We hire out 8 to 14 t excavators to trenching and utility contractors.
We need a hydraulic clamshell grab that hangs from the machine's quick coupler, digs trenches and loads gravel.

1. We expect to take 30 a year, at a works cost of no more than 12,000 euros each, without dear tooling.
2. The coupler grips two 45 mm pins at 445 mm centres, and its body is 350 mm wide. The oil lines end in four DN10 sockets, 35 mm across, joined by hand.
3. The machine gives two double-acting oil circuits, one of up to 320 bar and one of up to 150 bar.
4. It must work in a trench 700 mm wide with at least 40 mm free on each side.
5. It must open to at least 1,000 mm between the teeth.
6. It should hold 200 litres, level full. No gap along the shut edges may exceed 5 mm.
7. It must close with at least 26 kN at each cutting edge as the edges meet.
8. Both halves must close together, never more than 5 degrees apart.
9. It must carry 2,500 kg, including the pull to free a stuck load.
10. Everything below the coupler may weigh 650 kg at most.
11. It must turn both ways without limit, with at least 800 Nm.
12. It must hang plumb when the machine leans 20 degrees sideways.
13. It must stay shut on its load if a hose bursts or the engine stops.
14. Uncoupled, it must stand by itself and be no higher than 1,800 mm.
15. It works outdoors in wet, gritty soil. Greasing may be needed no more than once in 40 working hours.
16. Drivers must be able to change worn digging points on site with hand tools.
17. It should make 100,000 bites before its structure needs repair. A yearly inspection is acceptable.

# The design

**1. Three load cases**
- Hanging: 2,500 kg is 25 kN. I take 30 kN, plus 5 kN for the grab below the hanger: 35 kN.
- Closing: both cylinders at 320 bar, at either end of travel.
- Pinching: a stone between one tooth of each shell. The grab hangs free, so each tooth sees only its own cylinder's push.

**2. Shells sized by the trench and the bite**
The shells are 600 mm wide, 606 mm over the ends of their cross tubes, which leaves 47 mm a side in the trench. Each swings 84° about pivots 160 mm apart. Open, the teeth stand 1,208 mm apart.

The back has a radius of 380 mm. At this width, 200 litres would need about 85 mm more. The lip would then lie about 560 mm from its pivot instead of 478 mm, and closing force would fall to about 25 kN. I keep the force and accept a smaller bite.

**3. Two cylinders beside a post**
Each has a 63 mm bore and a 35 mm rod. It pushes 32 N/mm² × 3,117 mm² = 99.8 kN. As the lips meet it acts 142 mm from the pivot: 99.8 × 142/478 = 29.7 kN at the lip. A 50 mm bore would give only 18.7 kN.

One central cylinder would need an 89 mm bore and would fill the post through which the oil hoses come down. The barrel's 8.5 mm wall sees 32 × (80² + 63²)/(80² - 63²) = 136 MPa. At full reach, 741 mm between pins, a bare 35 mm rod would buckle at 278 kN.

**4. One link to keep the shells together**
The link joins a point below one pivot to a point beside the other, so the shells turn oppositely. Toothed sectors would have 80 mm pitch radii and carry up to 99.8 × 171/80 = 213 kN in mid-travel, on open teeth in grit.

If one shell is held and the other is free, the link carries up to 99.8 × 164/64.5 = 254 kN. Its pins are therefore 50 mm; the grab's other pivots have 40 mm pins. All these pivots have hardened bushes with a wiper seal at each end.

**5. Edges that wear, teeth that pass**
Lips and side cutters are 20 mm wear steel of 450 HB. The backs are 12 mm S355 and the sides 10 mm. One shell has two teeth and the other three, on a 120 mm pitch, so the 68 mm tips pass with 52 mm between them.

Wide open, a tooth can see 99.8 × 99.6/300 = 33 kN sideways. A milled nose takes this load. One spring pin only keeps the tip on, and a punch drives it out.

**6. A post pulled by its own cylinders**
Closing stretches the column with 2 × 99.8 kN, plus 30 kN of load. At the hose openings 2,560 mm² of plate remains, so the stress is 90 MPa. Bosses inside the head plates reach up to the flange and lead the cylinders' force straight into it.

**7. Turning without twisting a hose**
The motor stands on the fixed housing. Only the two shell lines then cross the rotating joint, through ring grooves between three seals. A motor on the column would need four oil ways.

A 17-tooth pinion drives a 54-tooth ring gear: 330 Nm × 54/17 = 1,048 Nm. Two taper roller bearings carry weight and tilting.

**8. Hanging plumb, folding flat**
Two crossed pins let the grab hang plumb. Sideways swing is stopped at 28°. The adapter's cheeks stand 156 mm apart where they pass between the hanger's prongs, then crank out to 376 mm to straddle the coupler. Parked, the adapter folds onto a rest over the motor guard. The oil couplings stand at 45 mm pitch, which leaves 10 mm between sockets.

**9. Holding the load**
A pilot-operated check valve on the column traps the closing oil. Mounting it there keeps it ahead of the rotating joint and all the hoses above.

**Making, at 30 a year**
The cost aim rules out forging dies and large castings.
- Shells, column, hanger and adapter: profile-cut plate, bent or rolled, MAG welded in jigs, painted. Arms, foot plates, head plates and prongs are welded on setting bars; the shells' pivot lugs and the rotator's fork lugs are bored after welding.
- Bends have an inside radius of more than one plate thickness; those of the S690 cheeks have three.
- Pivot pins, spindle and gears: 42CrMo4, turned, hobbed where toothed, induction hardened and ground.
- Cylinders: turned; barrels honed after their port bosses are welded; rods chromed after their eyes are welded.
- Tooth tips: investment cast and hardened. At 150 a year, casting saves milling a deep blind socket.

**Bought**
Motor, bearings, bushes, seals, shims, valve block, hoses, burst sleeves, couplings, fittings, screws and spring pins.

**Assembly**
1. Weld the shells, column, hanger and adapter. Grind the weld toes under the head plates and at the foot plates, then paint.
2. Press in bushes and seals, and pin the tips on the shells.
3. Build the cylinders and pin them to the column.
4. Pin the link to the two-tooth shell, then fit both shells. Shim each fork and lock each pin.
5. Build the rotator on the bench, with both hoses in the spindle. Pick the collar shim 0.05 to 0.15 mm over the measured gap, so that the flange's screws clamp the collar.
6. Bolt the rotator to the column, lead the hoses out of the window and join them to the valve block. Fit shield and motor guard.
7. Pin on hanger and adapter; connect the remaining hoses.
8. Grease, bleed and cycle.

**Check against the brief**
1. Cost: not costed. Cut plate and a single casting pattern serve it, but every part and the labour must be priced against the 12,000 euros before release.
2. Coupler: met on the sizes given. Pins 45 mm at 445 mm, 376 mm between the cheeks, four DN10 couplings. The coupling block's two feet stand on the rear pin within the coupler's width, so their clearance to its seat is to be tested. The grab fits no other pin spacing.
3. Oil: met by rating. Shell hoses and fittings are rated at 330 bar or more; the motor relieves at 150 bar.
4. Trench: met, 47 mm a side.
5. Opening: met, 1,208 mm.
6. Volume: missed. Two sections of about 0.125 m² × 0.56 m give 140 litres. Will the buyer take that? If not, the shells must grow by those 85 mm and the cylinders to a 70 mm bore, 123 × 142/560 = 31 kN, and link and column be worked out anew, all within the 650 - 590 = 60 kg left under 10, less the undrawn weight named there. Gap: met as drawn; the lips touch and the side cutters stand 2 mm apart. That leaves 3 mm for welding errors, so each pair of shells is to be gauged.
7. Closing force: not shown yet. It is 29.7 kN before friction as the lips meet, and friction may take only 12% of that. Measure it on the first grab; under 26 kN, the bore must grow and link and column be worked out anew. Wide open it is only 20.8 kN.
8. Closing together: met, about 2° apart at worst.
9. Load: to be proof tested. The cranked cheeks are the weak place, at an estimated 310 MPa if 35 kN hangs with the adapter held level. S355 would leave 355/310 = 1.1, too little for a hanging load, so the cheeks are S690: 690/310 = 2.2. It is dearer and needs its own weld procedure.
10. Mass: estimated at about 590 kg, 60 kg under the limit. Weld beads and burst sleeves are undrawn and the valves under 13 come on top, so add these up before release and weigh the first grab.
11. Turning: to be measured on the first grab. It is 1,048 Nm before friction, which may take only 248 Nm. The gear flanks bear this in short bursts only, so their life is to be tested.
12. Plumb: met, 28°.
13. Holding: met for engine stop and for every hose above the valve. Missed for the two short closing hoses between valve and cylinders. Each cylinder must carry its own pilot-operated check valve and relief, bolted straight to its closing port, and the column's check and relief must go, as oil trapped between two checks would add its pressure to the relief's setting. Room and pilot lines beside the barrels have to be worked out.
14. Parking: met. It stands open on its teeth, about 1,620 mm high over the hoses.
15. Greasing: planned every 50 hours; to be tested.
16. Digging points: met, one spring pin each. Spare tips must come from us.
17. Life: to be tested. The column's welds are estimated at 170,000 bites with full pressure at both ends of every stroke. Inspect them yearly. The welds of shells, cylinders, rotator, hanger and adapter and the corners of the column's hose openings have no estimate yet; I must work them out before release.

To save parts, the rods have no guards and the hoses no clamps, so both need looking over in stony ground. A chafed hose can burst at a bystander, so the 320 bar hoses come with woven burst sleeves on, rated for that pressure and tied over the ferrules at both ends, to contain the jet. The sleeves follow the hoses and are left undrawn.

I have yet to draw the changes under 13 into the model that follows, and I release no grab without them. Nor do I release one until the buyer has accepted the smaller bite under 6, which the model still has, or the shells have grown.

design.py (build123d, millimetres) builds the pieces and their assembly, and ends with product, the parts list, where each made piece names the folder of its shop programs. Its other words: bodies: what moves as one, the first standing still; joins: how the copies of a body hold; joints: a tree, each at 0 in the pose drawn; after: joints that move first; holds_by: the pair that keeps a setting, or hand, or load; stops: copies that meet at the end of a range; loops: pins that close a linkage; couples: gears, screws, belts and cables; cables: drawn only; order: each copy with the way it comes from, and how far; show: about six seconds of the product at work; stands: false if it is held, hung or bolted down; part_of: the larger machine; digs: goes into the ground; carries: the load of its use; yearly: how many are made in a year; spec: the ratings, loads, sizes and flows of such a product. Part 1 of 3:

FILE: design.py
"""Hydraulic clamshell digging grab with geared rotator and coupler adapter, parked open on its teeth."""
from math import acos, asin, atan2, cos, degrees, hypot, pi, radians, sin, tan

from build123d import *


# Pins run in pressed, hardened bushes with a seal at each end; a flag and an M10 screw lock each, a cross bolt the fold pin
PIN, PIN_PLAY, PIN_HOLE, BUSH, EYE_T, LUG_T, SIDE_PLAY = 40, 0.08, 40.2, 50, 50, 20, 2.5
LINK_PIN, LINK_HOLE, LINK_BUSH, LINK_R = 50, 50.2, 60, 50  # bear 255 kN when one shell is held and the other is free
BUSH_L, BUSH_PRESS, PIN_SEAL_W, SHIM_T = 40, 0.04, 4, 2  # the side play takes plate and weld tolerances; shims, picked to suit, leave 0.5 a side
FORK = EYE_T / 2 + SIDE_PLAY + LUG_T / 2  # middle of an eye to the middle of the plates beside it
SHORT_GRIP, LONG_GRIP, PIN_OUT, PIN_TIP = 2 * FORK + LUG_T, 145, 12, 2
FLAG_T, FLAG_R, FLAG_ARM, FLAG_TIP, BOSS_R = 8, 26, 38, 14, 40
LOCK_WASHER = (10.7, 16.6, 0, 2.5)  # wedge-locking pair under the M10 screws of guard and shield
GREASE_WAY, GREASE_HOLE, NIPPLE_TAP = 9, 5, 8
WELD_GAP = 0.4  # on the diameter, where a round piece is welded into a cut hole

# Shell: drawn open, from its pivot, x outward and y up
PIVOT_Y, PIVOT_Z, SWING, WIDTH = 80, 300, 84, 600
BACK_AT, BACK_R, BACK_T, BACK_ARC, BACK_LAP = (80, 35), 380, 12, 75, 35
SIDE_T, SIDE_PROUD, CUTTER_T, LIP_T, LAND, BEVEL = 10, 4, 20, 20, 4, 30
INSIDE = WIDTH - 2 * CUTTER_T
LIP_X, LIP_TOP, CUTTER_TOP, CUTTER_GAP = BACK_AT[0] + BACK_R, 45, (86, 202), 1
TUBE_AT, TUBE, TUBE_WALL, TUBE_PROUD, PLUG_T, HUB_R = (70, 54), 90, 16, 3, 10, 62
ROD_AT, NEAR_LINK_AT, FAR_LINK_AT, NOSE_Y = (90, 145), (0, -72.5), (-73.5, -6.5), 145
NEAR_FLAG, FAR_FLAG, ROD_FLAG = 0, -45, 180  # the way each flag points on its arm
NEAR_TEETH, FAR_TEETH = (-120, 120), (-240, 0, 240)
HOLDER_W, NOSE_W, TIP_W, TIP_PLAY, TIP_MOUTH, TIP_PIN_AT, TIP_PIN, TIP_HOLE = 60, 48, 68, 0.3, -140, (513, -168), 10, 13
TIP_HOLE_AT = (TIP_PIN_AT[0], TIP_PIN_AT[1] - 1.25)  # wide and set low, so that the nose takes the load and the pin only keeps the tip on
TIP_GAP, NOSE_ROOT, NOSE_R, NOSE_STOCK = 3, -127, 10, 2  # the tip's mouth stays clear of the holder's shoulders
NOSE = [(485, NOSE_ROOT), (506, -190), (506, -210), (528, -210), (528, NOSE_ROOT)]  # a wedge that ends in parallel flats

# Column
POST_X, POST_Y, POST_T, FOOT_X, WEB_BOTTOM, FOOT_TOP, BELL_X = 56, 48, 10, 132, 400, 500, 186
POST_IN, WEB_NOTCH = POST_Y - POST_T, (120, 28)  # the notch clears the link
FLANGE, FLANGE_T, FLANGE_TOP, FLANGE_BORE, FLANGE_SCREW_R, PILOT, PILOT_PLAY = 260, 19, 1020, 64, 88, 5, 0.1
PAD, PAD_H = 197, 5  # a raised face under the ring gear stiffens the flange, which is faced from 25 plate
POST_TOP = FLANGE_TOP - FLANGE_T
SCREW_HOLE, FLANGE_SCREW_COUNT = 13.5, 8
SIDE_LINE, SIDE_BEND = [(POST_X - POST_T / 2, POST_TOP), (POST_X - POST_T / 2, 672), (172, 510)], 25
HEAD_Y, HEAD_Z, HEAD_T, HEAD_BOSS, SCALLOP = 135, 960, 15, 64, (112, 14)
HEAD_X, HEAD_BOSS_L = POST_X + HEAD_T, POST_X - EYE_T / 2 - SIDE_PLAY
HEAD_BOSS_NOSE, HEAD_BOSS_BEVEL = 6, 15  # a land for the weld on the flange's rim, and a groove for the one behind the boss
STOP, STRUT_T = (100, 20, 30), 10
VALVE, VALVE_TOP, VALVE_SCREW_Y, VALVE_SCREW_DOWN = (80, 170, 58), 815, 26, 27
WINDOW, WINDOW_R, WINDOW_Z, HAND_HOLE, HAND_HOLE_R, HAND_HOLE_Z = (56, 64), 8, 892, (120, 56), 20, 850
INLET_X, INLET_Y, OUTLET_Y, GALLERY_DOWN, TEE_X = 23, 20, 68, 45, 63
TEST_POINTS = [(64, 36), (64, 9), (64, -18), (24, -68)]
SHIELD_T, SHIELD_W, SHIELD_BEND, SHIELD_SCREW_Z, SHIELD_LINE = 4, 56, 8, 958, [(0, 976), (0, 910), (28, 872), (28, 846)]
SHIELD_PIN, SHIELD_PIN_L, SHIELD_PIN_HOLE, SHIELD_PIN_Z = 6, 18, 6.4, 934  # a flush pin keeps the shield from turning on its screw

# Cylinder 63/35: measured along it from the upper pin
BORE, BARREL, ROD, CHROME, RUN_PLAY, EYE_R, EYE_FOOT = 63, 80, 35, 0.025, 0.1, 36, 42
BASE_L, SPIGOT_L, BASE_PORT, BARREL_L, BARREL_PORT, PORT_BOSS, PORT_BOSS_L, SPOT_R = 38, 8, 19, 360, 296, 28, 20, 37
PISTON_AT, PISTON_L, PISTON_THREAD, PISTON_PITCH, PISTON_GROOVE = 98, 45, 24, 2, (47.5, 19.35, 25.65)
PISTON_SEAT, PISTON_SEAT_AT, SEAT_GROOVE, SET_SCREW_AT, ROD_SHOULDER = 25, 33, (21.2, 35.5, 41.6), 10, 33
GLAND_THREAD, GLAND_PITCH, GLAND_THREAD_L, GLAND_L, GLAND_HEAD, RELIEF = 68, 1.5, 24, 55, 15, 4
O_GROOVE, ROD_GROOVE, WIPER_GROOVE, WIPER_MOUTH, BACKUP_W = (57.4, -46.2, -40), (45, -20, -12), (43, 8, 13), 40, 1.4
GLAND_SPANNER, PISTON_SPANNER = (31, 6, 8), (21.5, 8, 10)  # two holes for a pin spanner: radius, diameter, depth
EYE_PEG, EYE_PEG_L, WELD_ROOT = 8, 5, 12  # a peg centres each eye; the rod is bevelled down to the root and welded through
CYLINDER_AXIS = Vector(0, PIVOT_Y + ROD_AT[0] - HEAD_Y, PIVOT_Z + ROD_AT[1] - HEAD_Z)
GLAND_AT, ROD_L = EYE_FOOT + BASE_L + BARREL_L, CYLINDER_AXIS.length - EYE_FOOT - PISTON_AT

# Oil ports (ISO 228): G 3/8, on the motor G 1/2, plugs and test points G 1/4
BAR, PORT, PORT_CORE, PORT_PITCH, PORT_DEEP, PORT_SPOT, OIL_WAY = 320, 16.66, 15.25, 1.337, 15, 29, 10
SMALL_PORT, SMALL_CORE, STUD_L, UNION_L, ELBOW_UP, ELBOW_L, TEE_L, HOSE = 13.16, 11.8, 12, 42, 14, 46, 62, 18
MOTOR_PORT, MOTOR_PORT_PITCH, SWIVEL_UP, SWIVEL_LEG, SWIVEL_ANGLE = 20.96, 1.814, 50, 38, 45

# Rotator, whose gears are sized for full torque in short bursts: heights from the top of the rim of the column's flange
MODULE, GEAR_TEETH, PINION_TEETH, BACKLASH, TEETH_AT, GEAR_T, PINION_T = 4, 54, 17, 0.2, 20, 47, 28
GEAR_HUB, GEAR_RECESS, GEAR_TAP, HUB_SEAL, HUB_SEAL_W = 200, (156, 31), 24, 220, 10
HUB, PINION_L, END_WASHER, END_WASHER_T, STUB, STUB_L, STUB_PLAY, STUB_BUSH, STUB_BUSH_L = 45, 39, 32, 5, 40, 13, 0.04, 44, 12
MOTOR_Y = -MODULE * (GEAR_TEETH + PINION_TEETH) / 2
MOTOR_SHAFT, KEY_W, KEY_TOP, MOTOR_SPIGOT, MOTOR_SCREW_X, MOTOR_FLANGE_T = 25, 8, 15.8, 82.5, 53.2, 14  # SAE A two-bolt flange
KEYWAY = KEY_W + 0.1  # a sliding fit on the DIN 6885 key, which takes the broach's scatter
MOTOR_PORTS, MOTOR_PORT_ANGLE, MOTOR_R = (84, 120), 25, 43
CASE_T, CASE_WALL, CASE_CLEAR, DECK_T, DECK_TOP, DECK_SCREWS = 30, 16, 2, 20, 68, (156, 108)
DECK_TAP, DECK_STRETCH = 26, 6  # the threads start this far into the housing, so that the deck's screws stretch over more than their diameter
DECK_RECESS = (226, 1)  # keeps the ring gear clear of a deck whose plate is rolled thick
COVER_T, COVER_TOP, COVER_SINK, CASE_TAP, DOWEL, DOWEL_L, DOWEL_DEEP = 15, DECK_TOP - DECK_T - CASE_T, (14, 8.5), 16, 8, 24, 16
JOURNAL, BEARING, BEARING_T, CUP_T, CONE_CORNER = 70, 125, 26.25, 21, 2  # taper roller bearing 30214
CONE_SEAT, TRACK, CUP_SEAT = JOURNAL + 0.03, JOURNAL - 0.02, BEARING - 0.045  # n6, g6 and P7: both cones slide over the seals' track
COLLAR, COLLAR_T, SEAT, SEAT_TOP, PRESS, SPINDLE_L, NUT, NUT_H, NUT_PITCH, DUCT_X = 110, 10, 90, 37, 0.09, 188, 65, 18, 2, 18
JOURNAL_FILLET = 1.6  # where the spindle is bent most, inside the lower cone's corner
COLLAR_GAP, COLLAR_NIP, COLLAR_SHIM = 1, 0.05, (90, 109.7)  # a DIN 988 shim, picked 0.05 to 0.15 over the gap, lets the flange's screws clamp the collar
LOWER_CUP, UPPER_CUP, ABUTMENT, LAND_ENDS = SEAT_TOP + BEARING_T, 143, 110, (71, 136)  # a grease room behind each cup clears its cage and takes a puller
SEALS, SEAL_GROOVE, SEAL_W, CHANNELS, CHANNEL, CHANNEL_W, LAND_PLAY = (78, 104, 130), 81, 4.2, (91, 117), 82, 12, 0.2
HOUSING, HOUSING_NECK, HOUSING_TOP, SHOULDER_Z, HOUSING_FLAT, HOUSING_SPIGOT, HOUSING_BOTTOM = 230, 200, 195, 133, 92, 150, 35
HOUSING_SPOT, FILL_Z, FILL_R, FILL_WAY, GREASE_SPOT, GREASE_SPOT_D, RELIEF_Z = 113, 80, 50, 6, 102, 22, 170
CAP_T, CAP_SPIGOT_L, CAP_RECESS, CAP_SCREW_R, CAP_ANGLES = 20, 6, (133, 2.4), 81, [a + b for a in (0, 180) for b in (-25, 0, 25)]
CAP_TOP = FLANGE_TOP + HOUSING_TOP + CAP_T
GUARD_X, GUARD_Y, GUARD_BACK, GUARD_CORNER, GUARD_T, GUARD_BEND, GUARD_H, GUARD_SCREW_UP = 125, 215, 84, 42, 8, 12, 150, 40
LID_T, LID_OVER, STAND = 8, 3, (20, 15, 70)

# Hanger
SWAY_Z, FOLD_Z, YOKE_T, YOKE_X, YOKE_UP, YOKE_DOWN, YOKE_FLAT = 1340, 1525, 100, 182, 52, 42, 87
PRONG_T, PRONG_X, PRONG_UP, TOP_PIN_HEAD, TOP_PIN_GREASE = 40, 190, 48, 56, 100
TOP_PIN_L, CROSS_BOLT_AT = 2 * PRONG_X + 6, 2 * PRONG_X - PRONG_T / 2

# Adapter: drawn from the fold pin, x along the cheeks and y toward the coupler
FOLD, CHEEK_T, CHEEK_IN, NECK_IN, CRANK_AT, CRANK, CHEEK_BEND = 30, 15, 188, 78, 122, 50, 45
CHEEK_LOW, CHEEK_HIGH, SLEEVE, SLEEVE_BORE, SLEEVE_SEAT = -85, 90, 80, 42, (EYE_T + BUSH_L) / 2
SLEEVE_L = 2 * (PRONG_X - PRONG_T - SIDE_PLAY)
COUPLER_PIN, COUPLER_CENTRES, COUPLER_LEAN, FRONT_PIN = 45, 445, -15, (328, 60)
COUPLER_RING, RING_T, COUPLER_NUB, NUB_L = 76, 10, 36, 8
END_EDGE, END_T, HORN_T, BRACE_AT, BRACE_T, BRACE_LOW = ((817, -209), (842, -88)), 15, 10, 302, 15, -100
BLOCK, BLOCK_AT, BLOCK_SPOT, BLOCK_FOOT_T, BLOCK_FOOT_H, BLOCK_FOOT_Z = (30, 80, 180), (-100, -28), 1, 10, 36, 70
COUPLING_PITCH, COUPLING_Y = 45, -46  # room for DN10 sockets of 35 across, and for a spanner
COUPLINGS = [COUPLING_PITCH * (k - 1.5) for k in range(4)]
PIPE, PIPE_WALL, PIPE_BEND, PIPE_LEG, PIPE_IN, PIPE_END_L, PIPE_SPLAY = 12, 2, 35, 46, 22, 38, 18


def polar(at, r, angle):
    return at[0] + r * cos(radians(angle)), at[1] + r * sin(radians(angle))


def edge_y(x, gap=0):
    """Height of the line that comes upright on the grab's middle when the shell is shut."""
    return -(PIVOT_Y - gap + x * cos(radians(SWING))) / sin(radians(SWING))


def corners(half, front):
    """Plan of the motor guard, so far out from the rotator's axis."""
    cut = GUARD_CORNER + (half - GUARD_X) * tan(pi / 8) * 2 ** 0.5
    return [(-half, -GUARD_BACK), (-half, cut - front), (cut - half, -front), (half - cut, -front), (half, cut - front), (half, -GUARD_BACK)]


REAR_PIN = polar(FRONT_PIN, COUPLER_CENTRES, COUPLER_LEAN)
LINK_ENDS = Vector(0, -PIVOT_Y - NEAR_LINK_AT[0], PIVOT_Z + NEAR_LINK_AT[1]), Vector(0, PIVOT_Y + FAR_LINK_AT[0], PIVOT_Z + FAR_LINK_AT[1])
LINK_L = (LINK_ENDS[1] - LINK_ENDS[0]).length
GUARD_LINE = corners(GUARD_X - GUARD_T / 2, GUARD_Y - GUARD_T / 2)
REST_H = FOLD_Z - BRACE_AT * sin(radians(FOLD)) + BRACE_LOW * cos(radians(FOLD)) - FLANGE_TOP - DECK_TOP - GUARD_H - LID_T
CRANK_END = CRANK_AT + (CHEEK_IN - NECK_IN) / tan(radians(CRANK))
CHEEK_LINE = [(-100, NECK_IN + CHEEK_T / 2), (CRANK_AT, NECK_IN + CHEEK_T / 2), (CRANK_END, CHEEK_IN + CHEEK_T / 2), (900, CHEEK_IN + CHEEK_T / 2)]
UP = (Align.CENTER, Align.CENTER, Align.MIN)
DOWN = (Align.CENTER, Align.CENTER, Align.MAX)


def belt(*lobes):
    """The face inside a line drawn anticlockwise round circles (x, y, r) and sharp corners (x, y)."""
    lobes = [(*p, 0)[:3] for p in lobes]
    pairs = list(zip(lobes, lobes[1:] + lobes[:1]))
    outs = [degrees(atan2(b[1] - a[1], b[0] - a[0]) - acos((a[2] - b[2]) / hypot(b[0] - a[0], b[1] - a[1]))) for a, b in pairs]
    with BuildSketch() as face:
        with BuildLine():
            for (a, b), before, out in zip(pairs, outs[-1:] + outs, outs):
                if a[2]:
                    CenterArc(a[:2], a[2], before, (out - before) % 360)
                Line(polar(a, a[2], out), polar(b, b[2], out))
        make_face()
    return face.sketch


def folded(line, t, radius):
    """Section of a plate bent along its middle line."""
    with BuildSketch() as section:
        with BuildLine():
            FilletPolyline(*line, radius=radius + t / 2)
        trace(line_width=t)
    return section.sketch


def plate(outline, t, *holes):
    """A flat plate about z = 0, with holes (x, y, d)."""
    with BuildPart() as part:
        with BuildSketch():
            add(outline)
            for x, y, d in holes:
                with Locations((x, y)):
                    Circle(d / 2, mode=Mode.SUBTRACT)
        extrude(amount=t / 2, both=True, dir=(0, 0, 1))
    return part.part


def turned(*profile):
    """A round body about z from its half section (d, z)."""
    with BuildPart() as part:
        with BuildSketch(Plane.XZ):
            Polygon(*[(d / 2, z) for d, z in profile], align=None)
        revolve(axis=Axis.Z)
    return part.part


def ring(inner, outer, low, high):
    return turned((inner, low), (outer, low), (outer, high), (inner, high))


def tapped(d, core, deep, way=0, reach=0, spot=0):
    """The room of a blind thread under z = 0, with its spot face and the drilling that leads on from it."""
    with BuildPart() as room:
        Cylinder(d / 2, deep, align=DOWN)
        Cylinder(core / 2, deep + 4, align=DOWN)
        if way:
            Cylinder(way / 2, reach, align=DOWN)
        if spot:
            Cylinder(spot / 2, 15, align=UP)
    return room.part


def facing(origin, z, x=None):
    return Location(Plane(origin, x_dir=x, z_dir=z))


# ---- Shells

def make_back():
    with BuildPart() as back:
        with BuildSketch():
            with BuildLine():
                Line((LIP_X - BACK_T / 2, BACK_AT[1] - BACK_LAP), (LIP_X - BACK_T / 2, BACK_AT[1]))
                CenterArc(BACK_AT, BACK_R - BACK_T / 2, 0, BACK_ARC)
            trace(line_width=BACK_T)
        extrude(amount=INSIDE / 2, both=True)
    return back.part


def make_side_plate():
    r = BACK_R + SIDE_PROUD
    low = degrees(asin((LIP_TOP - BACK_AT[1]) / r))
    with BuildPart() as side:
        with BuildSketch():
            with BuildLine():
                arc = CenterArc(BACK_AT, r, low, BACK_ARC + 1 - low)
                Polyline(arc @ 1, CUTTER_TOP, (LIP_X, LIP_TOP), arc @ 0)
            make_face()
        extrude(amount=SIDE_T / 2, both=True)
    return side.part


def cutter_blank():
    with BuildPart() as blank:
        with BuildSketch():
            add(belt((-3, edge_y(-3, CUTTER_GAP)), (LIP_X, edge_y(LIP_X, CUTTER_GAP)), (LIP_X, LIP_TOP), CUTTER_TOP, (-52, 10), (-64, -19, 10)))
            add(belt((0, 0, FLAG_R + 3), (0, -FLAG_ARM, FLAG_TIP + 3)), mode=Mode.SUBTRACT)  # the pivot pin and its flag pass through
            with Locations(TUBE_AT):
                Circle((TUBE + WELD_GAP) / 2, mode=Mode.SUBTRACT)
        extrude(amount=CUTTER_T / 2, both=True)
    return blank.part


def side_cutter(hand):
    with BuildPart() as cutter:
        add(cutter_blank())
        along = (sin(radians(SWING)), -cos(radians(SWING)), 0)
        with BuildSketch(Plane((0, edge_y(0, CUTTER_GAP), hand * (CUTTER_T / 2 - LAND)), x_dir=(-along[1], along[0], 0), z_dir=along)):
            Polygon((0, 0), polar((0, 0), 40, -hand * BEVEL), (-5, -hand * 25), align=None)  # bevel on the inside
        extrude(amount=WIDTH, both=True, mode=Mode.SUBTRACT)
    return cutter.part


def make_left_cutter():
    return side_cutter(1)


def make_right_cutter():
    return side_cutter(-1)


def lip_blank():
    return plate(belt((-WIDTH / 2, edge_y(LIP_X)), (WIDTH / 2, edge_y(LIP_X)), (WIDTH / 2, LIP_TOP), (-WIDTH / 2, LIP_TOP)), LIP_T)


def make_lip():
    land = (edge_y(LIP_X), LAND - LIP_T / 2)
    with BuildPart() as lip:
        add(lip_blank())
        with BuildSketch(Plane.YZ):
            Polygon(land, polar(land, 40, BEVEL), (land[0], LIP_T), align=None)
        extrude(amount=WIDTH, both=True, mode=Mode.SUBTRACT)
    return lip.part


def make_cross_tube():
    with BuildPart() as tube:
        Cylinder(TUBE / 2, WIDTH + 2 * TUBE_PROUD)
        Hole(TUBE / 2 - TUBE_WALL)
    return tube.part


def make_tube_plug():
    return plate(Circle(TUBE / 2 - TUBE_WALL - WELD_GAP / 2), PLUG_T)


def make_pivot_lug():  # its 8 mm fillet welds on the tube are dressed to 4 mm where the foot plates pass
    return plate(belt((0, 0, BOSS_R), (*TUBE_AT, HUB_R)), EYE_T, (0, 0, BUSH), (*TUBE_AT, TUBE + WELD_GAP))


def arm_holes(link, flag):
    return [(*ROD_AT, PIN_HOLE), (*link, LINK_HOLE)], [polar(ROD_AT, FLAG_ARM, ROD_FLAG), polar(link, FLAG_ARM, flag)]


def arm(link, flag, *heel):
    nose = POST_Y + STOP[1] - PIVOT_Y  # meets the stop block when the shell is open
    outline = belt(*heel, (*TUBE_AT, HUB_R + 4), (*ROD_AT, 44), (nose, NOSE_Y + 18), (nose, NOSE_Y - 18), (nose + 4, 70))
    pins, screws = arm_holes(link, flag)
    return plate(outline, LUG_T, (*TUBE_AT, TUBE + WELD_GAP), *pins, *[(*p, 10) for p in screws])


def make_near_arm():
    return arm(NEAR_LINK_AT, NEAR_FLAG, (-24, -5), (*NEAR_LINK_AT, LINK_R))


def make_far_arm():
    return arm(FAR_LINK_AT, FAR_FLAG, (*FAR_LINK_AT, LINK_R), (0, -25))


def make_link():
    return plate(belt((0, 0, LINK_R), (LINK_L, 0, LINK_R)), EYE_T, (0, 0, LINK_BUSH), (LINK_L, 0, LINK_BUSH))


def holder_blank():
    (_, knee, heel, toe, _), s = NOSE, NOSE_STOCK
    with BuildPart() as blank:
        with BuildSketch():
            Polygon((LIP_X + LIP_T, -120), (knee[0] - s, knee[1]), (heel[0] - s, heel[1] - s), (toe[0] + s, toe[1] - s), (532, -30), (515, 58),
                    (462, 135), (430, 135), (430, LIP_TOP), (LIP_X + LIP_T, LIP_TOP), align=None)
            with Locations(BACK_AT):
                Circle(BACK_R, mode=Mode.SUBTRACT)
            with Locations((LIP_X + LIP_T, LIP_TOP)):
                Circle(4, mode=Mode.SUBTRACT)  # relief for the lip's corner
        extrude(amount=HOLDER_W / 2, both=True)
    return blank.part

def make_tooth_holder():
    with BuildPart() as holder:
        add(holder_blank())
        with BuildSketch():
            with Locations((TIP_PIN_AT[0], NOSE_ROOT)):
                Rectangle(120, 100, align=(Align.CENTER, Align.MAX))
            Polygon(*NOSE, align=None, mode=Mode.SUBTRACT)
            fillet([v for v in vertices() if (round(v.X), round(v.Y)) in (NOSE[0], NOSE[1], NOSE[-1])], NOSE_R)
        extrude(amount=HOLDER_W, both=True, mode=Mode.SUBTRACT)
        with Locations(*[(TIP_PIN_AT[0], TIP_MOUTH + TIP_GAP, s * (NOSE_W + HOLDER_W) / 2) for s in (-1, 1)]):
            Box(100, 100, HOLDER_W, align=(Align.CENTER, Align.MAX, Align.CENTER), mode=Mode.SUBTRACT)
        with Locations(TIP_PIN_AT):
            Hole(TIP_PIN / 2)
    return holder.part


def tip_socket():
    with BuildPart() as socket:
        with BuildSketch():
            Polygon(*NOSE, align=None)
            offset(amount=TIP_PLAY, kind=Kind.INTERSECTION)
        extrude(amount=NOSE_W / 2 + TIP_PLAY, both=True)
        fillet(socket.edges(), 2 * TIP_PLAY)
    return socket.part

def tip_casting():
    with BuildPart() as tip:
        with BuildSketch():
            Polygon((476, TIP_MOUTH), (492, -205), (524, -PIVOT_Z), (532, -PIVOT_Z), (539, -205), (541, TIP_MOUTH), align=None)
        extrude(amount=TIP_W / 2, both=True)
        chamfer(tip.edges().filter_by(Plane.XY).filter_by(lambda e: -PIVOT_Z + 1 < e.center().Y < TIP_MOUTH - 1), 3)
        add(tip_socket(), mode=Mode.SUBTRACT)
    return tip.part


def make_tooth_tip():
    with BuildPart() as tip:
        add(tip_casting())
        with Locations(TIP_HOLE_AT):
            Hole(TIP_HOLE / 2)
    return tip.part


# ---- Column

def make_web():
    with BuildPart() as web:
        with BuildSketch():
            Polygon((0, WEB_BOTTOM), (BELL_X, WEB_BOTTOM), (BELL_X, 525), (POST_X, 685), (POST_X, POST_TOP), (0, POST_TOP), align=None)
            fillet(vertices().filter_by(lambda v: WEB_BOTTOM < v.Y < POST_TOP), 90)
            mirror(about=Plane.YZ)
            with Locations((0, WEB_BOTTOM)):
                RectangleRounded(WEB_NOTCH[0], 2 * WEB_NOTCH[1], 10, mode=Mode.SUBTRACT)
        extrude(amount=POST_T / 2, both=True)
    return web.part


VALVE_SCREWS = [(VALVE_TOP - VALVE_SCREW_DOWN, s * VALVE_SCREW_Y) for s in (-1, 1)]


def post_side(z, opening, corner, screws=()):
    with BuildPart() as side:
        extrude(folded(SIDE_LINE, POST_T, SIDE_BEND), POST_IN, both=True)
        with BuildSketch(Plane.YZ.offset(POST_X)):
            with Locations((z, 0)):
                RectangleRounded(*opening, corner)
            for at in screws:
                with Locations(at):
                    Circle(5)
        extrude(amount=-POST_T, mode=Mode.SUBTRACT)
    return side.part


def make_column_side():  # its hand hole leads to the hoses under the spindle
    return post_side(HAND_HOLE_Z, HAND_HOLE, HAND_HOLE_R)


def make_valve_side():  # the hoses leave by its window
    return post_side(WINDOW_Z, WINDOW, WINDOW_R, VALVE_SCREWS)


FOOT_PINS = [(s * PIVOT_Y, PIVOT_Z, PIN_HOLE) for s in (-1, 1)]
FOOT_SCREWS = [(s * PIVOT_Y, PIVOT_Z - FLAG_ARM) for s in (-1, 1)]


def make_foot_plate():  # the toes of its welds are ground smooth where it leaves the webs
    with BuildSketch() as outline:
        add(belt((0, PIVOT_Z + 42), (24, PIVOT_Z + 38), (PIVOT_Y - BOSS_R, PIVOT_Z + 12), (PIVOT_Y, PIVOT_Z, BOSS_R - 0.5), (*FOOT_SCREWS[1], 17),
                 (PIVOT_Y, PIVOT_Z, BOSS_R), (POST_IN, WEB_BOTTOM - 2), (POST_IN, FOOT_TOP), (0, FOOT_TOP)))
        mirror(about=Plane.YZ)
    return plate(outline.sketch, LUG_T, *FOOT_PINS, *[(*p, 10) for p in FOOT_SCREWS])


HEAD_PINS = [(s * HEAD_Y, HEAD_Z, PIN_HOLE) for s in (-1, 1)]
HEAD_SCREWS = [(s * (HEAD_Y - FLAG_ARM), HEAD_Z) for s in (-1, 1)] + [(0, SHIELD_SCREW_Z)]


def head_blank():
    with BuildSketch() as outline:
        add(belt((-45, 912), (45, 912), (HEAD_Y, HEAD_Z, 39), (HEAD_Y + 14, POST_TOP), (-HEAD_Y - 14, POST_TOP), (-HEAD_Y, HEAD_Z, 39)))
        with Locations((0, POST_TOP)):
            RectangleRounded(SCALLOP[0], 2 * SCALLOP[1], 10, mode=Mode.SUBTRACT)  # clears the post's weld, and ends its own short of the flange's screws
    return plate(outline.sketch, HEAD_T, *HEAD_PINS, *[(*p, 10) for p in HEAD_SCREWS])


def make_head_plate():  # the toes of its welds on the post are ground smooth at its lower corners
    with BuildPart() as head:
        add(head_blank())
        with Locations((0, SHIELD_PIN_Z)):
            Hole(SHIELD_PIN / 2)
    return head.part


def make_head_boss():  # leads the cylinder's force straight into the flange: welded to it in its groove and with 8 mm fillets, 3 mm beside the eye
    r, top = HEAD_BOSS / 2, POST_TOP - HEAD_Z
    return plate(belt((0, 0, r), (HEAD_BOSS_NOSE, top), (HEAD_BOSS_BEVEL - r, top), (-r, top - HEAD_BOSS_BEVEL)), HEAD_BOSS_L, (0, 0, PIN_HOLE))


FLANGE_SCREWS = [polar((0, 0), FLANGE_SCREW_R, 360 * (k + 0.5) / FLANGE_SCREW_COUNT) for k in range(FLANGE_SCREW_COUNT)]


def make_flange():
    with BuildPart() as flange:
        Cylinder(FLANGE / 2, FLANGE_T)
        Cylinder(PAD / 2, FLANGE_T / 2 + PAD_H, align=UP)
        with Locations(*FLANGE_SCREWS):
            Hole(SCREW_HOLE / 2)
        with Locations((0, 0, FLANGE_T / 2 + PAD_H)):
            CounterBoreHole(FLANGE_BORE / 2, (COLLAR + PILOT_PLAY) / 2, PAD_H + PILOT + COLLAR_GAP)  # centres the spindle's collar
    return flange.part


def make_stop_block():
    with BuildPart() as block:
        Box(*STOP)
    return block.part


def make_strut():  # backs both stop blocks, and drains through its hole
    return plate(Rectangle(2 * (FOOT_X - FORK) - LUG_T, 2 * POST_IN), STRUT_T, (0, 0, 20))


def make_hose_shield():
    with BuildPart() as shield:
        extrude(folded(SHIELD_LINE, SHIELD_T, SHIELD_BEND), SHIELD_W / 2, both=True)
        with Locations(facing((0, SHIELD_SCREW_Z, 0), (1, 0, 0))):
            Hole(5.5)
        with Locations(facing((0, SHIELD_PIN_Z, 0), (1, 0, 0))):
            Hole(SHIELD_PIN_HOLE / 2)
    return shield.part


# ---- Pins

def flag_pin(grip, d=PIN):
    with BuildPart() as pin:
        Cylinder((PIN - PIN_PLAY) / 2, PIN_OUT, align=UP)
        Cylinder((d - PIN_PLAY) / 2, grip + PIN_TIP, align=DOWN)
        chamfer([pin.edges().filter_by(GeomType.CIRCLE).sort_by(Axis.Z)[k] for k in (0, -1)], 1.5)
        with Locations((0, 0, PIN_OUT)):
            add(tapped(10, GREASE_WAY, NIPPLE_TAP, GREASE_WAY, PIN_OUT + grip / 2 + GREASE_HOLE), mode=Mode.SUBTRACT)
        with Locations(facing((d / 2, 0, -grip / 2), (1, 0, 0))):
            Hole(GREASE_HOLE / 2, d / 2)
    return pin.part


def make_short_pin():
    return flag_pin(SHORT_GRIP)


def make_long_pin():
    return flag_pin(LONG_GRIP)


def make_link_pin():
    return flag_pin(SHORT_GRIP, LINK_PIN)


def make_pin_flag():
    return plate(belt((0, 0, FLAG_R), (FLAG_ARM, 0, FLAG_TIP)), FLAG_T, (0, 0, PIN_HOLE), (FLAG_ARM, 0, 11))


def make_fold_pin():
    with BuildPart() as pin:
        Cylinder(TOP_PIN_HEAD / 2, PIN_OUT, align=UP)
        Cylinder((PIN - PIN_PLAY) / 2, TOP_PIN_L, align=DOWN)
        chamfer([pin.edges().sort_by(Axis.Z)[k] for k in (0, -1)], 1.5)
        with Locations((0, 0, PIN_OUT)):
            add(tapped(10, GREASE_WAY, NIPPLE_TAP, GREASE_WAY, TOP_PIN_GREASE + GREASE_HOLE), mode=Mode.SUBTRACT)
        with Locations(facing((PIN / 2, 0, PIN_OUT - TOP_PIN_GREASE), (1, 0, 0))):
            Hole(GREASE_HOLE / 2, PIN / 2)
        with Locations(facing((0, 0, -CROSS_BOLT_AT), (0, 1, 0))):
            Hole(SCREW_HOLE / 2)
    return pin.part


# ---- Cylinders

EYE_PEG_AT = facing((EYE_FOOT, 0, 0), (1, 0, 0))


def eye_blank():
    return plate(belt((0, 0, EYE_R), (EYE_FOOT, -26), (EYE_FOOT, 26)), EYE_T, (0, 0, BUSH))


def make_cylinder_eye():
    with BuildPart() as eye:
        add(eye_blank())
        with Locations(EYE_PEG_AT):
            Hole(EYE_PEG / 2 + 0.1, EYE_PEG_L + 0.5)
    return eye.part


BASE_PROFILE = [(EYE_PEG, -EYE_PEG_L), (EYE_PEG, 0), (BARREL - 4, 0), (BARREL, 2), (BARREL, BASE_L - 4), (BARREL - 12, BASE_L), (BORE - 0.2, BASE_L), (BORE - 0.2, BASE_L + SPIGOT_L)]
BASE_PORT_AT, BASE_WAY = facing((0, -SPOT_R, BASE_PORT), (0, -1, 0), (0, 0, 1)), BASE_L + SPIGOT_L - BASE_PORT + 6


def make_cylinder_base():
    with BuildPart() as base:
        add(turned((0, -EYE_PEG_L), *BASE_PROFILE, (0, BASE_L + SPIGOT_L)))
        with Locations((0, 0, BASE_L + SPIGOT_L)):
            Hole(OIL_WAY / 2 + 1, BASE_WAY)
        with Locations(BASE_PORT_AT):
            add(tapped(PORT, PORT_CORE, PORT_DEEP, OIL_WAY, SPOT_R, PORT_SPOT), mode=Mode.SUBTRACT)
    return base.part


THREAD_END = BARREL_L - GLAND_THREAD_L - 1
BARREL_PORT_AT = facing((SPOT_R, 0, BARREL_PORT), (1, 0, 0), (0, 0, -1))


def make_barrel():
    with BuildPart() as barrel:
        add(turned((BORE, 0), (BARREL, 0), (BARREL, BARREL_L), (GLAND_THREAD, BARREL_L), (GLAND_THREAD, THREAD_END - RELIEF), (BORE + 3, THREAD_END - RELIEF), (BORE, THREAD_END - 2 * RELIEF)))
        with Locations(BARREL_PORT_AT):
            Cylinder(PORT_SPOT / 2, 10, align=UP, mode=Mode.SUBTRACT)
            Hole(OIL_WAY / 2, 15)
    return barrel.part


def make_port_boss():
    return ring(PORT, PORT_BOSS, 0, PORT_BOSS_L)


ROD_RELIEF = (PISTON_THREAD - 3, PISTON_SEAT_AT - RELIEF, PISTON_SEAT_AT)
ROD_END = [(PISTON_THREAD - 3, 0), (PISTON_THREAD, 1.5), (PISTON_THREAD, ROD_RELIEF[1]), (PISTON_SEAT - 0.06, PISTON_SEAT_AT - 1), (PISTON_SEAT - 0.06, PISTON_L), (ROD_SHOULDER, PISTON_L)]
ROD_BEVEL = [(ROD - 2 * CHROME, ROD_L - (ROD - WELD_ROOT) / 2), (WELD_ROOT, ROD_L), (EYE_PEG, ROD_L), (EYE_PEG, ROD_L + EYE_PEG_L)]
PISTON_BORE = [(PISTON_SEAT + 1, PISTON_L), (PISTON_SEAT, PISTON_L - 1.5), (PISTON_SEAT, PISTON_SEAT_AT - 1)]
SET_SCREW = facing((BORE / 2, 0, SET_SCREW_AT), (1, 0, 0))


def make_rod():
    with BuildPart() as rod:
        add(turned((0, 0), *ROD_END, (ROD - 2 * CHROME, PISTON_L + 4), *ROD_BEVEL, (0, ROD_L + EYE_PEG_L)))
        for d, low, high in (ROD_RELIEF, SEAT_GROOVE):
            add(ring(d, ROD, low, high), mode=Mode.SUBTRACT)
    return rod.part


def make_piston():
    with BuildPart() as piston:
        Cylinder((BORE - RUN_PLAY) / 2, PISTON_L, align=UP)
        chamfer(piston.edges().filter_by(GeomType.CIRCLE), 1)
        Hole(PISTON_THREAD / 2)
        add(turned((0, PISTON_L), *PISTON_BORE, (0, PISTON_SEAT_AT - 1)), mode=Mode.SUBTRACT)
        with Locations(SET_SCREW):
            Hole(3, BORE / 2)
        add(ring(PISTON_GROOVE[0], BORE, *PISTON_GROOVE[1:]), mode=Mode.SUBTRACT)
        with Locations(facing((0, 0, 0), (0, 0, -1), (0, 1, 0))), PolarLocations(PISTON_SPANNER[0], 2):
            Hole(PISTON_SPANNER[1] / 2, PISTON_SPANNER[2])
    return piston.part


GLAND_PROFILE = [(BORE - 3, -GLAND_L), (BORE - RUN_PLAY, 3 - GLAND_L), (BORE - RUN_PLAY, -GLAND_THREAD_L), (GLAND_THREAD - 3, -GLAND_THREAD_L), (GLAND_THREAD, 1.5 - GLAND_THREAD_L),
                 (GLAND_THREAD, 0), (BARREL, 0), (BARREL, GLAND_HEAD)]
GLAND_RELIEF = (GLAND_THREAD - 3, -RELIEF, 0)


def make_gland():
    with BuildPart() as gland:
        add(turned((ROD + RUN_PLAY, -GLAND_L), *GLAND_PROFILE, (ROD + RUN_PLAY, GLAND_HEAD)))
        for d, low, high in (O_GROOVE, GLAND_RELIEF):
            add(ring(d, BARREL, low, high), mode=Mode.SUBTRACT)
        for d, low, high in (ROD_GROOVE, WIPER_GROOVE, (WIPER_MOUTH, WIPER_GROOVE[2], GLAND_HEAD)):
            add(ring(ROD, d, low, high), mode=Mode.SUBTRACT)
        with Locations((0, 0, GLAND_HEAD)), PolarLocations(GLAND_SPANNER[0], 2):
            Hole(GLAND_SPANNER[1] / 2, GLAND_SPANNER[2])
    return gland.part


# ---- Rotator

def gear_outline(teeth):
    """Involute teeth of 20 degrees, the first on +x."""
    pitch = MODULE * teeth / 2
    base, root, tip = pitch * cos(radians(20)), pitch - 1.25 * MODULE, pitch + MODULE

    def half(r):  # half a tooth's angle at radius r
        a = acos(base / r)
        return degrees((pi * MODULE - BACKLASH) / 4 / pitch + tan(radians(20)) - radians(20) - tan(a) + a)

    start = max(base, root + 0.3 * MODULE)
    flank = [(r, half(r)) for r in (start + (tip - start) * (k / 5) ** 1.5 for k in range(6))]
    foot = [(root + (start - root) * up, flank[0][1] + degrees(wider * MODULE / root)) for up, wider in ((1, 0), (0.4, 0.05), (0, 0.2))]  # the hob's root radius
    with BuildSketch() as outline:
        with BuildLine():
            for a in (360 * k / teeth for k in range(teeth)):
                rise = Spline(*[polar((0, 0), r, a - h) for r, h in flank])
                fall = Spline(*[polar((0, 0), r, a + h) for r, h in flank])
                RadiusArc(rise @ 1, fall @ 1, -tip)
                Polyline(*[polar((0, 0), r, a + h) for r, h in foot], *[polar((0, 0), r, a + 360 / teeth - h) for r, h in foot[::-1]])
        make_face()
    return outline.sketch


def make_ring_gear():
    with BuildPart() as gear:
        add(turned((0, PAD_H), (PAD, PAD_H), (GEAR_HUB, PAD_H + 3), (GEAR_HUB, TEETH_AT), (0, TEETH_AT)))  # the case's seal runs on this hub
        extrude(Pos(0, 0, TEETH_AT) * gear_outline(GEAR_TEETH), GEAR_T - TEETH_AT, dir=(0, 0, 1))
        add(ring(0, *GEAR_RECESS, GEAR_T), mode=Mode.SUBTRACT)
        with Locations(facing((0, 0, 0), (0, 0, -1))):
            CounterBoreHole(SEAT / 2, COLLAR / 2 + 0.5, COLLAR_T, GEAR_T)
        with Locations(*[facing((*p, PAD_H), (0, 0, -1)) for p in FLANGE_SCREWS]):
            add(tapped(12, 10.2, GEAR_TAP), mode=Mode.SUBTRACT)
    return gear.part


def make_pinion():
    with BuildPart() as pinion:
        extrude(gear_outline(PINION_TEETH), PINION_T, dir=(0, 0, 1))
        Cylinder(HUB / 2, PINION_L, align=UP)
        add(ring(END_WASHER + 1.5, STUB - STUB_PLAY, -STUB_L, 0))  # runs in the cover's bush, so that the teeth lie between two bearings
        Hole(MOTOR_SHAFT / 2)
        Box(KEY_TOP, KEYWAY, PINION_L, align=(Align.MIN, Align.CENTER, Align.MIN), mode=Mode.SUBTRACT)
    return pinion.part


def make_pinion_washer():
    return plate(Circle(END_WASHER / 2), END_WASHER_T, (0, 0, 9))


NUT_AT = UPPER_CUP + BEARING_T
JOURNAL_END = NUT_AT - 1
SPINDLE_RELIEF = (NUT - 3, JOURNAL_END, JOURNAL_END + RELIEF)
DUCTS = list(zip((1, -1), CHANNELS))  # the side on which each oil way lies, and the height of its channel


def make_spindle():
    with BuildPart() as spindle:
        add(turned((0, -PILOT), (COLLAR - 2, -PILOT), (COLLAR, 1 - PILOT), (COLLAR, COLLAR_T), (SEAT + PRESS, COLLAR_T), (SEAT + PRESS, SEAT_TOP - 1), (SEAT - 2, SEAT_TOP), (CONE_SEAT, SEAT_TOP),
                   (CONE_SEAT, LOWER_CUP), (TRACK, LOWER_CUP), (TRACK, JOURNAL_END - 4), (JOURNAL - 3, JOURNAL_END),  # leads the seals on, clear of the thread
                   (NUT, JOURNAL_END), (NUT, SPINDLE_L - 1.5), (NUT - 3, SPINDLE_L), (0, SPINDLE_L)))
        fillet(spindle.edges().filter_by(GeomType.CIRCLE).filter_by_position(Axis.Z, SEAT_TOP - 0.5, SEAT_TOP + 0.5).sort_by(SortBy.RADIUS)[0], JOURNAL_FILLET)
        add(ring(SPINDLE_RELIEF[0], JOURNAL, *SPINDLE_RELIEF[1:]), mode=Mode.SUBTRACT)
        for side, z in DUCTS:
            with Locations(facing((side * DUCT_X, 0, -PILOT), (0, 0, -1))):
                add(tapped(PORT, PORT_CORE, PORT_DEEP, OIL_WAY + 1, PILOT + z + 6), mode=Mode.SUBTRACT)
            with Locations(facing((side * JOURNAL / 2, 0, z), (side, 0, 0))):
                CounterSinkHole(OIL_WAY / 2, CHANNEL_W / 2, JOURNAL / 2 - DUCT_X, 90)  # passes the seals without nicking them
    return spindle.part


CAP_SCREWS = [polar((0, 0), CAP_SCREW_R, a) for a in CAP_ANGLES]
DECK_HOLES = [(i * DECK_SCREWS[0] / 2, j * DECK_SCREWS[1] / 2) for i in (-1, 1) for j in (-1, 1)]
HOUSING_PORTS = [facing((side * HOUSING_SPOT, 0, z), (side, 0, 0), (0, 0, 1)) for side, z in DUCTS]
FILL_AT, FILL_DROP = facing((-HOUSING_SPOT, 0, FILL_Z), (-1, 0, 0)), facing((-FILL_R, 0, LAND_ENDS[0]), (0, 0, -1))
TOP_GREASE = [facing((0, GREASE_SPOT, z), (0, 1, 0)) for z in ((LAND_ENDS[1] + UPPER_CUP) / 2, RELIEF_Z)]  # in under the upper bearing, out above it

UPPER_BORE = [(CAP_RECESS[0], HOUSING_TOP), (CAP_RECESS[0], HOUSING_TOP - CAP_RECESS[1]), (CUP_SEAT + 1, HOUSING_TOP - CAP_RECESS[1]), (CUP_SEAT, HOUSING_TOP - CAP_RECESS[1] - 1),
              (CUP_SEAT, UPPER_CUP), (ABUTMENT, UPPER_CUP), (ABUTMENT, LAND_ENDS[1]), (JOURNAL + LAND_PLAY, LAND_ENDS[1])]
LOWER_BORE = [(CUP_SEAT + 1, HOUSING_BOTTOM), (CUP_SEAT, HOUSING_BOTTOM + 1.5), (CUP_SEAT, LOWER_CUP), (ABUTMENT, LOWER_CUP), (ABUTMENT, LAND_ENDS[0])]
HOUSING_GROOVES = [(SEAL_GROOVE, z - SEAL_W / 2, z + SEAL_W / 2) for z in SEALS] + [(CHANNEL, z - CHANNEL_W / 2, z + CHANNEL_W / 2) for z in CHANNELS]

def make_housing():
    with BuildPart() as housing:
        add(turned((HOUSING_SPIGOT - 0.1, HOUSING_BOTTOM), (HOUSING_SPIGOT - 0.1, DECK_TOP), (HOUSING, DECK_TOP), (HOUSING, SHOULDER_Z), (HOUSING_NECK, HOUSING_TOP),
                   *UPPER_BORE, (JOURNAL + LAND_PLAY, LAND_ENDS[0]), *LOWER_BORE[::-1]))
        for d, low, high in HOUSING_GROOVES:
            add(ring(JOURNAL, d, low, high), mode=Mode.SUBTRACT)
        split(bisect_by=Plane.XZ.offset(HOUSING_FLAT), keep=Keep.BOTTOM)  # room for the motor
        with Locations(*HOUSING_PORTS):
            add(tapped(PORT, PORT_CORE, PORT_DEEP, OIL_WAY, HOUSING_SPOT - JOURNAL / 2, PORT_SPOT), mode=Mode.SUBTRACT)
        with Locations(FILL_AT):
            add(tapped(SMALL_PORT, SMALL_CORE, PORT_DEEP, FILL_WAY, HOUSING_SPOT - FILL_R, 20), mode=Mode.SUBTRACT)
        with Locations(FILL_DROP):
            Hole(FILL_WAY / 2 + 1, FILL_Z - LAND_ENDS[0] + FILL_WAY)
        with Locations(*TOP_GREASE):
            add(tapped(10, GREASE_WAY, NIPPLE_TAP, FILL_WAY - 1, GREASE_SPOT - FILL_R, GREASE_SPOT_D), mode=Mode.SUBTRACT)
        with Locations(*[(*p, HOUSING_TOP) for p in CAP_SCREWS]):
            add(tapped(12, 10.2, 28), mode=Mode.SUBTRACT)
        with Locations(*[facing((*p, DECK_TOP), (0, 0, -1)) for p in DECK_HOLES]):
            add(tapped(12, 10.2, DECK_TAP), mode=Mode.SUBTRACT)
            add(turned((0, 0), (SCREW_HOLE, 0), (SCREW_HOLE, -DECK_STRETCH), (0, -DECK_STRETCH - 0.3 * SCREW_HOLE)), mode=Mode.SUBTRACT)
    return housing.part


def cap_plate():
    with BuildSketch() as outline:
        Circle(HOUSING_NECK / 2)
        split(bisect_by=Plane.XZ.offset(HOUSING_FLAT), keep=Keep.BOTTOM)
    return plate(outline.sketch, CAP_T, *[(*p, SCREW_HOLE) for p in CAP_SCREWS])


def make_cap():
    with BuildPart() as cap:
        add(cap_plate())
        with Locations((0, 0, -CAP_T / 2)):
            Cylinder((BEARING - 2 * PILOT_PLAY) / 2, CAP_SPIGOT_L, align=DOWN)  # centres it, and carries its O-ring
    return cap.part


def make_fork_lug():
    return plate(belt((-62, CAP_TOP - SWAY_Z), (62, CAP_TOP - SWAY_Z), (0, 0, 42)), LUG_T, (0, 0, PIN_HOLE), (0, -FLAG_ARM, 10))


CASE_R = [MODULE * (n + 2) / 2 + CASE_CLEAR for n in (GEAR_TEETH, PINION_TEETH)]
MOTOR_SCREWS = [(s * MOTOR_SCREW_X, MOTOR_Y) for s in (-1, 1)]
DECK_BORES, DECK_SINK = [(0, 0, HOUSING_SPIGOT), (0, MOTOR_Y, MOTOR_SPIGOT + 0.1)], (20, 13)
COVER_SCREWS = [polar((0, 0), CASE_R[0] + CASE_WALL / 2 - 0.5, a) for a in (-45, 0, 60, 120, 180, 225)] + [polar((0, MOTOR_Y), CASE_R[1] + CASE_WALL / 2 - 0.5, a) for a in (-45, -135)]
DOWELS = [polar((0, 0), CASE_R[0] + CASE_WALL / 2, a) for a in (-22, 202)]
CASE_GREASE = [Rot(0, 0, a) * facing((CASE_R[0] + CASE_WALL, 0, 0), (1, 0, 0)) for a in (80, 150)]  # nipple and relief valve


def case_outline(wall):
    with BuildSketch() as outline:
        Circle(CASE_R[0] + wall)
        with Locations((0, MOTOR_Y)):
            Circle(CASE_R[1] + wall)
    return outline.sketch


def make_gear_case():
    with BuildPart() as case:
        extrude(case_outline(CASE_WALL) - case_outline(0), CASE_T / 2, both=True)
        with Locations(*[facing((*p, -CASE_T / 2), (0, 0, -1)) for p in COVER_SCREWS]):
            add(tapped(8, 6.8, CASE_TAP), mode=Mode.SUBTRACT)
        with Locations(*[facing((*p, -CASE_T / 2), (0, 0, -1)) for p in DOWELS]):
            Hole(DOWEL / 2, DOWEL_DEEP)
        with Locations(*CASE_GREASE):
            add(tapped(10, GREASE_WAY, NIPPLE_TAP, GREASE_WAY, CASE_WALL + 2), mode=Mode.SUBTRACT)
    return case.part


def cover_blank():
    return plate(case_outline(CASE_WALL), COVER_T, (0, 0, GEAR_HUB + 2 * CASE_CLEAR))


def make_gear_cover():  # shuts the gear case
    with BuildPart() as cover:
        add(cover_blank())
        with Locations((0, 0, COVER_T / 2)):
            Hole(HUB_SEAL / 2, HUB_SEAL_W)
            with Locations((0, MOTOR_Y)):
                Hole(STUB_BUSH / 2, STUB_BUSH_L)
            with Locations(*DOWELS):
                Hole(DOWEL / 2 + 0.01)
        with Locations(*[facing((*p, -COVER_T / 2), (0, 0, -1)) for p in COVER_SCREWS]):
            CounterBoreHole(4.5, COVER_SINK[0] / 2, COVER_SINK[1])
    return cover.part


def make_deck():
    with BuildPart() as deck:
        with BuildSketch():
            Circle(CASE_R[0] + CASE_WALL)
            Polygon((-GUARD_X, 0), *corners(GUARD_X, GUARD_Y)[1:-1], (GUARD_X, 0), align=None)
        extrude(amount=DECK_T / 2, both=True)
        for x, y, d in DECK_BORES + [(*p, 12) for p in MOTOR_SCREWS]:
            with Locations((x, y)):
                Hole(d / 2)
        with Locations(*[facing((*p, -DECK_T / 2), (0, 0, -1)) for p in DECK_HOLES]):
            CounterBoreHole(SCREW_HOLE / 2, DECK_SINK[0] / 2, DECK_SINK[1])
        with Locations(facing((0, 0, -DECK_T / 2), (0, 0, -1))):
            Hole(DECK_RECESS[0] / 2, DECK_RECESS[1])
    return deck.part


GUARD_SCREWS = [facing((Vector(a) + Vector(b)) / 2, (b[1] - a[1], a[0] - b[0], 0), (b[0] - a[0], b[1] - a[1], 0)) for a, b in zip(GUARD_LINE[1:4], GUARD_LINE[2:5])]


def make_guard():
    with BuildPart() as guard:
        extrude(folded(GUARD_LINE, GUARD_T, GUARD_BEND), GUARD_H, dir=(0, 0, 1))
        with Locations(*[Pos(0, 0, GUARD_SCREW_UP) * at for at in GUARD_SCREWS]):
            Cylinder(5.5, GUARD_T + 2, mode=Mode.SUBTRACT)
    return guard.part


def make_guard_lid():
    return plate(belt(*corners(GUARD_X + LID_OVER, GUARD_Y + LID_OVER)), LID_T)


def make_rest():
    return plate(folded(GUARD_LINE, GUARD_T, GUARD_BEND), REST_H)


def make_guard_stand():
    with BuildPart() as stand:
        Box(*STAND, align=UP)
        with Locations(facing((0, 0, GUARD_SCREW_UP), (0, 1, 0))):
            Hole(5)
    return stand.part


# ---- Hanger and adapter

def make_yoke():
    r = YOKE_X - YOKE_FLAT - 5
    outline = belt((-YOKE_FLAT, r - YOKE_DOWN, r), (YOKE_FLAT, r - YOKE_DOWN, r), (YOKE_FLAT + r, YOKE_UP), (-YOKE_FLAT - r, YOKE_UP))
    return plate(outline, YOKE_T, (0, 0, BUSH))


def make_prong():
    with BuildSketch() as outline:
        with Locations((0, PRONG_UP)):
            Rectangle(YOKE_T, PRONG_UP + FOLD_Z - SWAY_Z - YOKE_UP, align=(Align.CENTER, Align.MAX))
        chamfer(vertices().group_by(Axis.Y)[-1], 12)
    return plate(outline.sketch, PRONG_T, (0, 0, PIN_HOLE))


def make_bolted_prong():
    with BuildPart() as prong:
        add(make_prong())
        with Locations(facing((0, 0, 0), (1, 0, 0))):
            Hole(SCREW_HOLE / 2)  # for the cross bolt
    return prong.part


def cheek_outline(stretch=0):
    """Seen from the side; stretch lengthens the cranked part, for the flat blank."""
    jaw = [(CRANK_END + 30, CHEEK_LOW), (449, -99), (456, -78), (698, -140), (748, -209), *END_EDGE, (*REAR_PIN, 55), (601, -23), (497, 20), (*FRONT_PIN, 56), (CRANK_END + 30, CHEEK_HIGH)]
    with BuildSketch() as outline:
        add(belt((CRANK_AT - 45, CHEEK_HIGH), (0, 0, 74), (CRANK_AT - 45, CHEEK_LOW), *[(p[0] + stretch, *p[1:]) for p in jaw]))
        Circle((SLEEVE + WELD_GAP) / 2, mode=Mode.SUBTRACT)
        with Locations(*[(x + stretch, y) for x, y in (FRONT_PIN, REAR_PIN)]):
            Circle((COUPLER_PIN + WELD_GAP) / 2, mode=Mode.SUBTRACT)
    return outline.sketch


def cheek(hand):
    with BuildPart() as part:
        with BuildSketch(Plane.XZ):
            add(folded([(x, hand * z) for x, z in CHEEK_LINE], CHEEK_T, CHEEK_BEND))
        extrude(amount=250, both=True)
        extrude(cheek_outline(), 250, both=True, mode=Mode.INTERSECT)
    return part.part


def make_left_cheek():
    return cheek(1)


def make_right_cheek():
    return cheek(-1)


def make_horn():
    with BuildSketch() as outline:
        add(belt((497, 0), (601, -40), (715, -20), (715, 2), (660, 13), (575, 44), (508, 74, 10)))
        add(cheek_outline(), mode=Mode.SUBTRACT)
    return plate(outline.sketch, HORN_T, (536, 30, 30))


def make_sleeve():
    with BuildPart() as sleeve:
        Cylinder(SLEEVE / 2, SLEEVE_L)
        with Locations(*[facing((0, 0, w * SLEEVE_L / 2), (0, 0, w)) for w in (-1, 1)]):
            CounterBoreHole(SLEEVE_BORE / 2, BUSH / 2, SLEEVE_SEAT, SLEEVE_L)  # bush seats
    return sleeve.part


COUPLER_HALF = CHEEK_IN + CHEEK_T + RING_T + 3


def make_coupler_pin():
    with BuildPart() as pin:
        Cylinder(COUPLER_NUB / 2, 2 * (COUPLER_HALF + NUB_L))
        chamfer(pin.edges().filter_by(GeomType.CIRCLE), 2)
        Cylinder(COUPLER_PIN / 2, 2 * COUPLER_HALF)
    return pin.part


def make_coupler_ring():
    return plate(Circle(COUPLER_RING / 2), RING_T, (0, 0, COUPLER_PIN + WELD_GAP))


def make_end_plate():
    return plate(Rectangle(2 * CHEEK_IN, 120), END_T)


def make_brace():
    return plate(belt((-CHEEK_IN, BRACE_LOW), (CHEEK_IN, BRACE_LOW), (CHEEK_IN, -62), (110, -55), (0, -70, 70), (-110, -55), (-CHEEK_IN, -62)), BRACE_T)
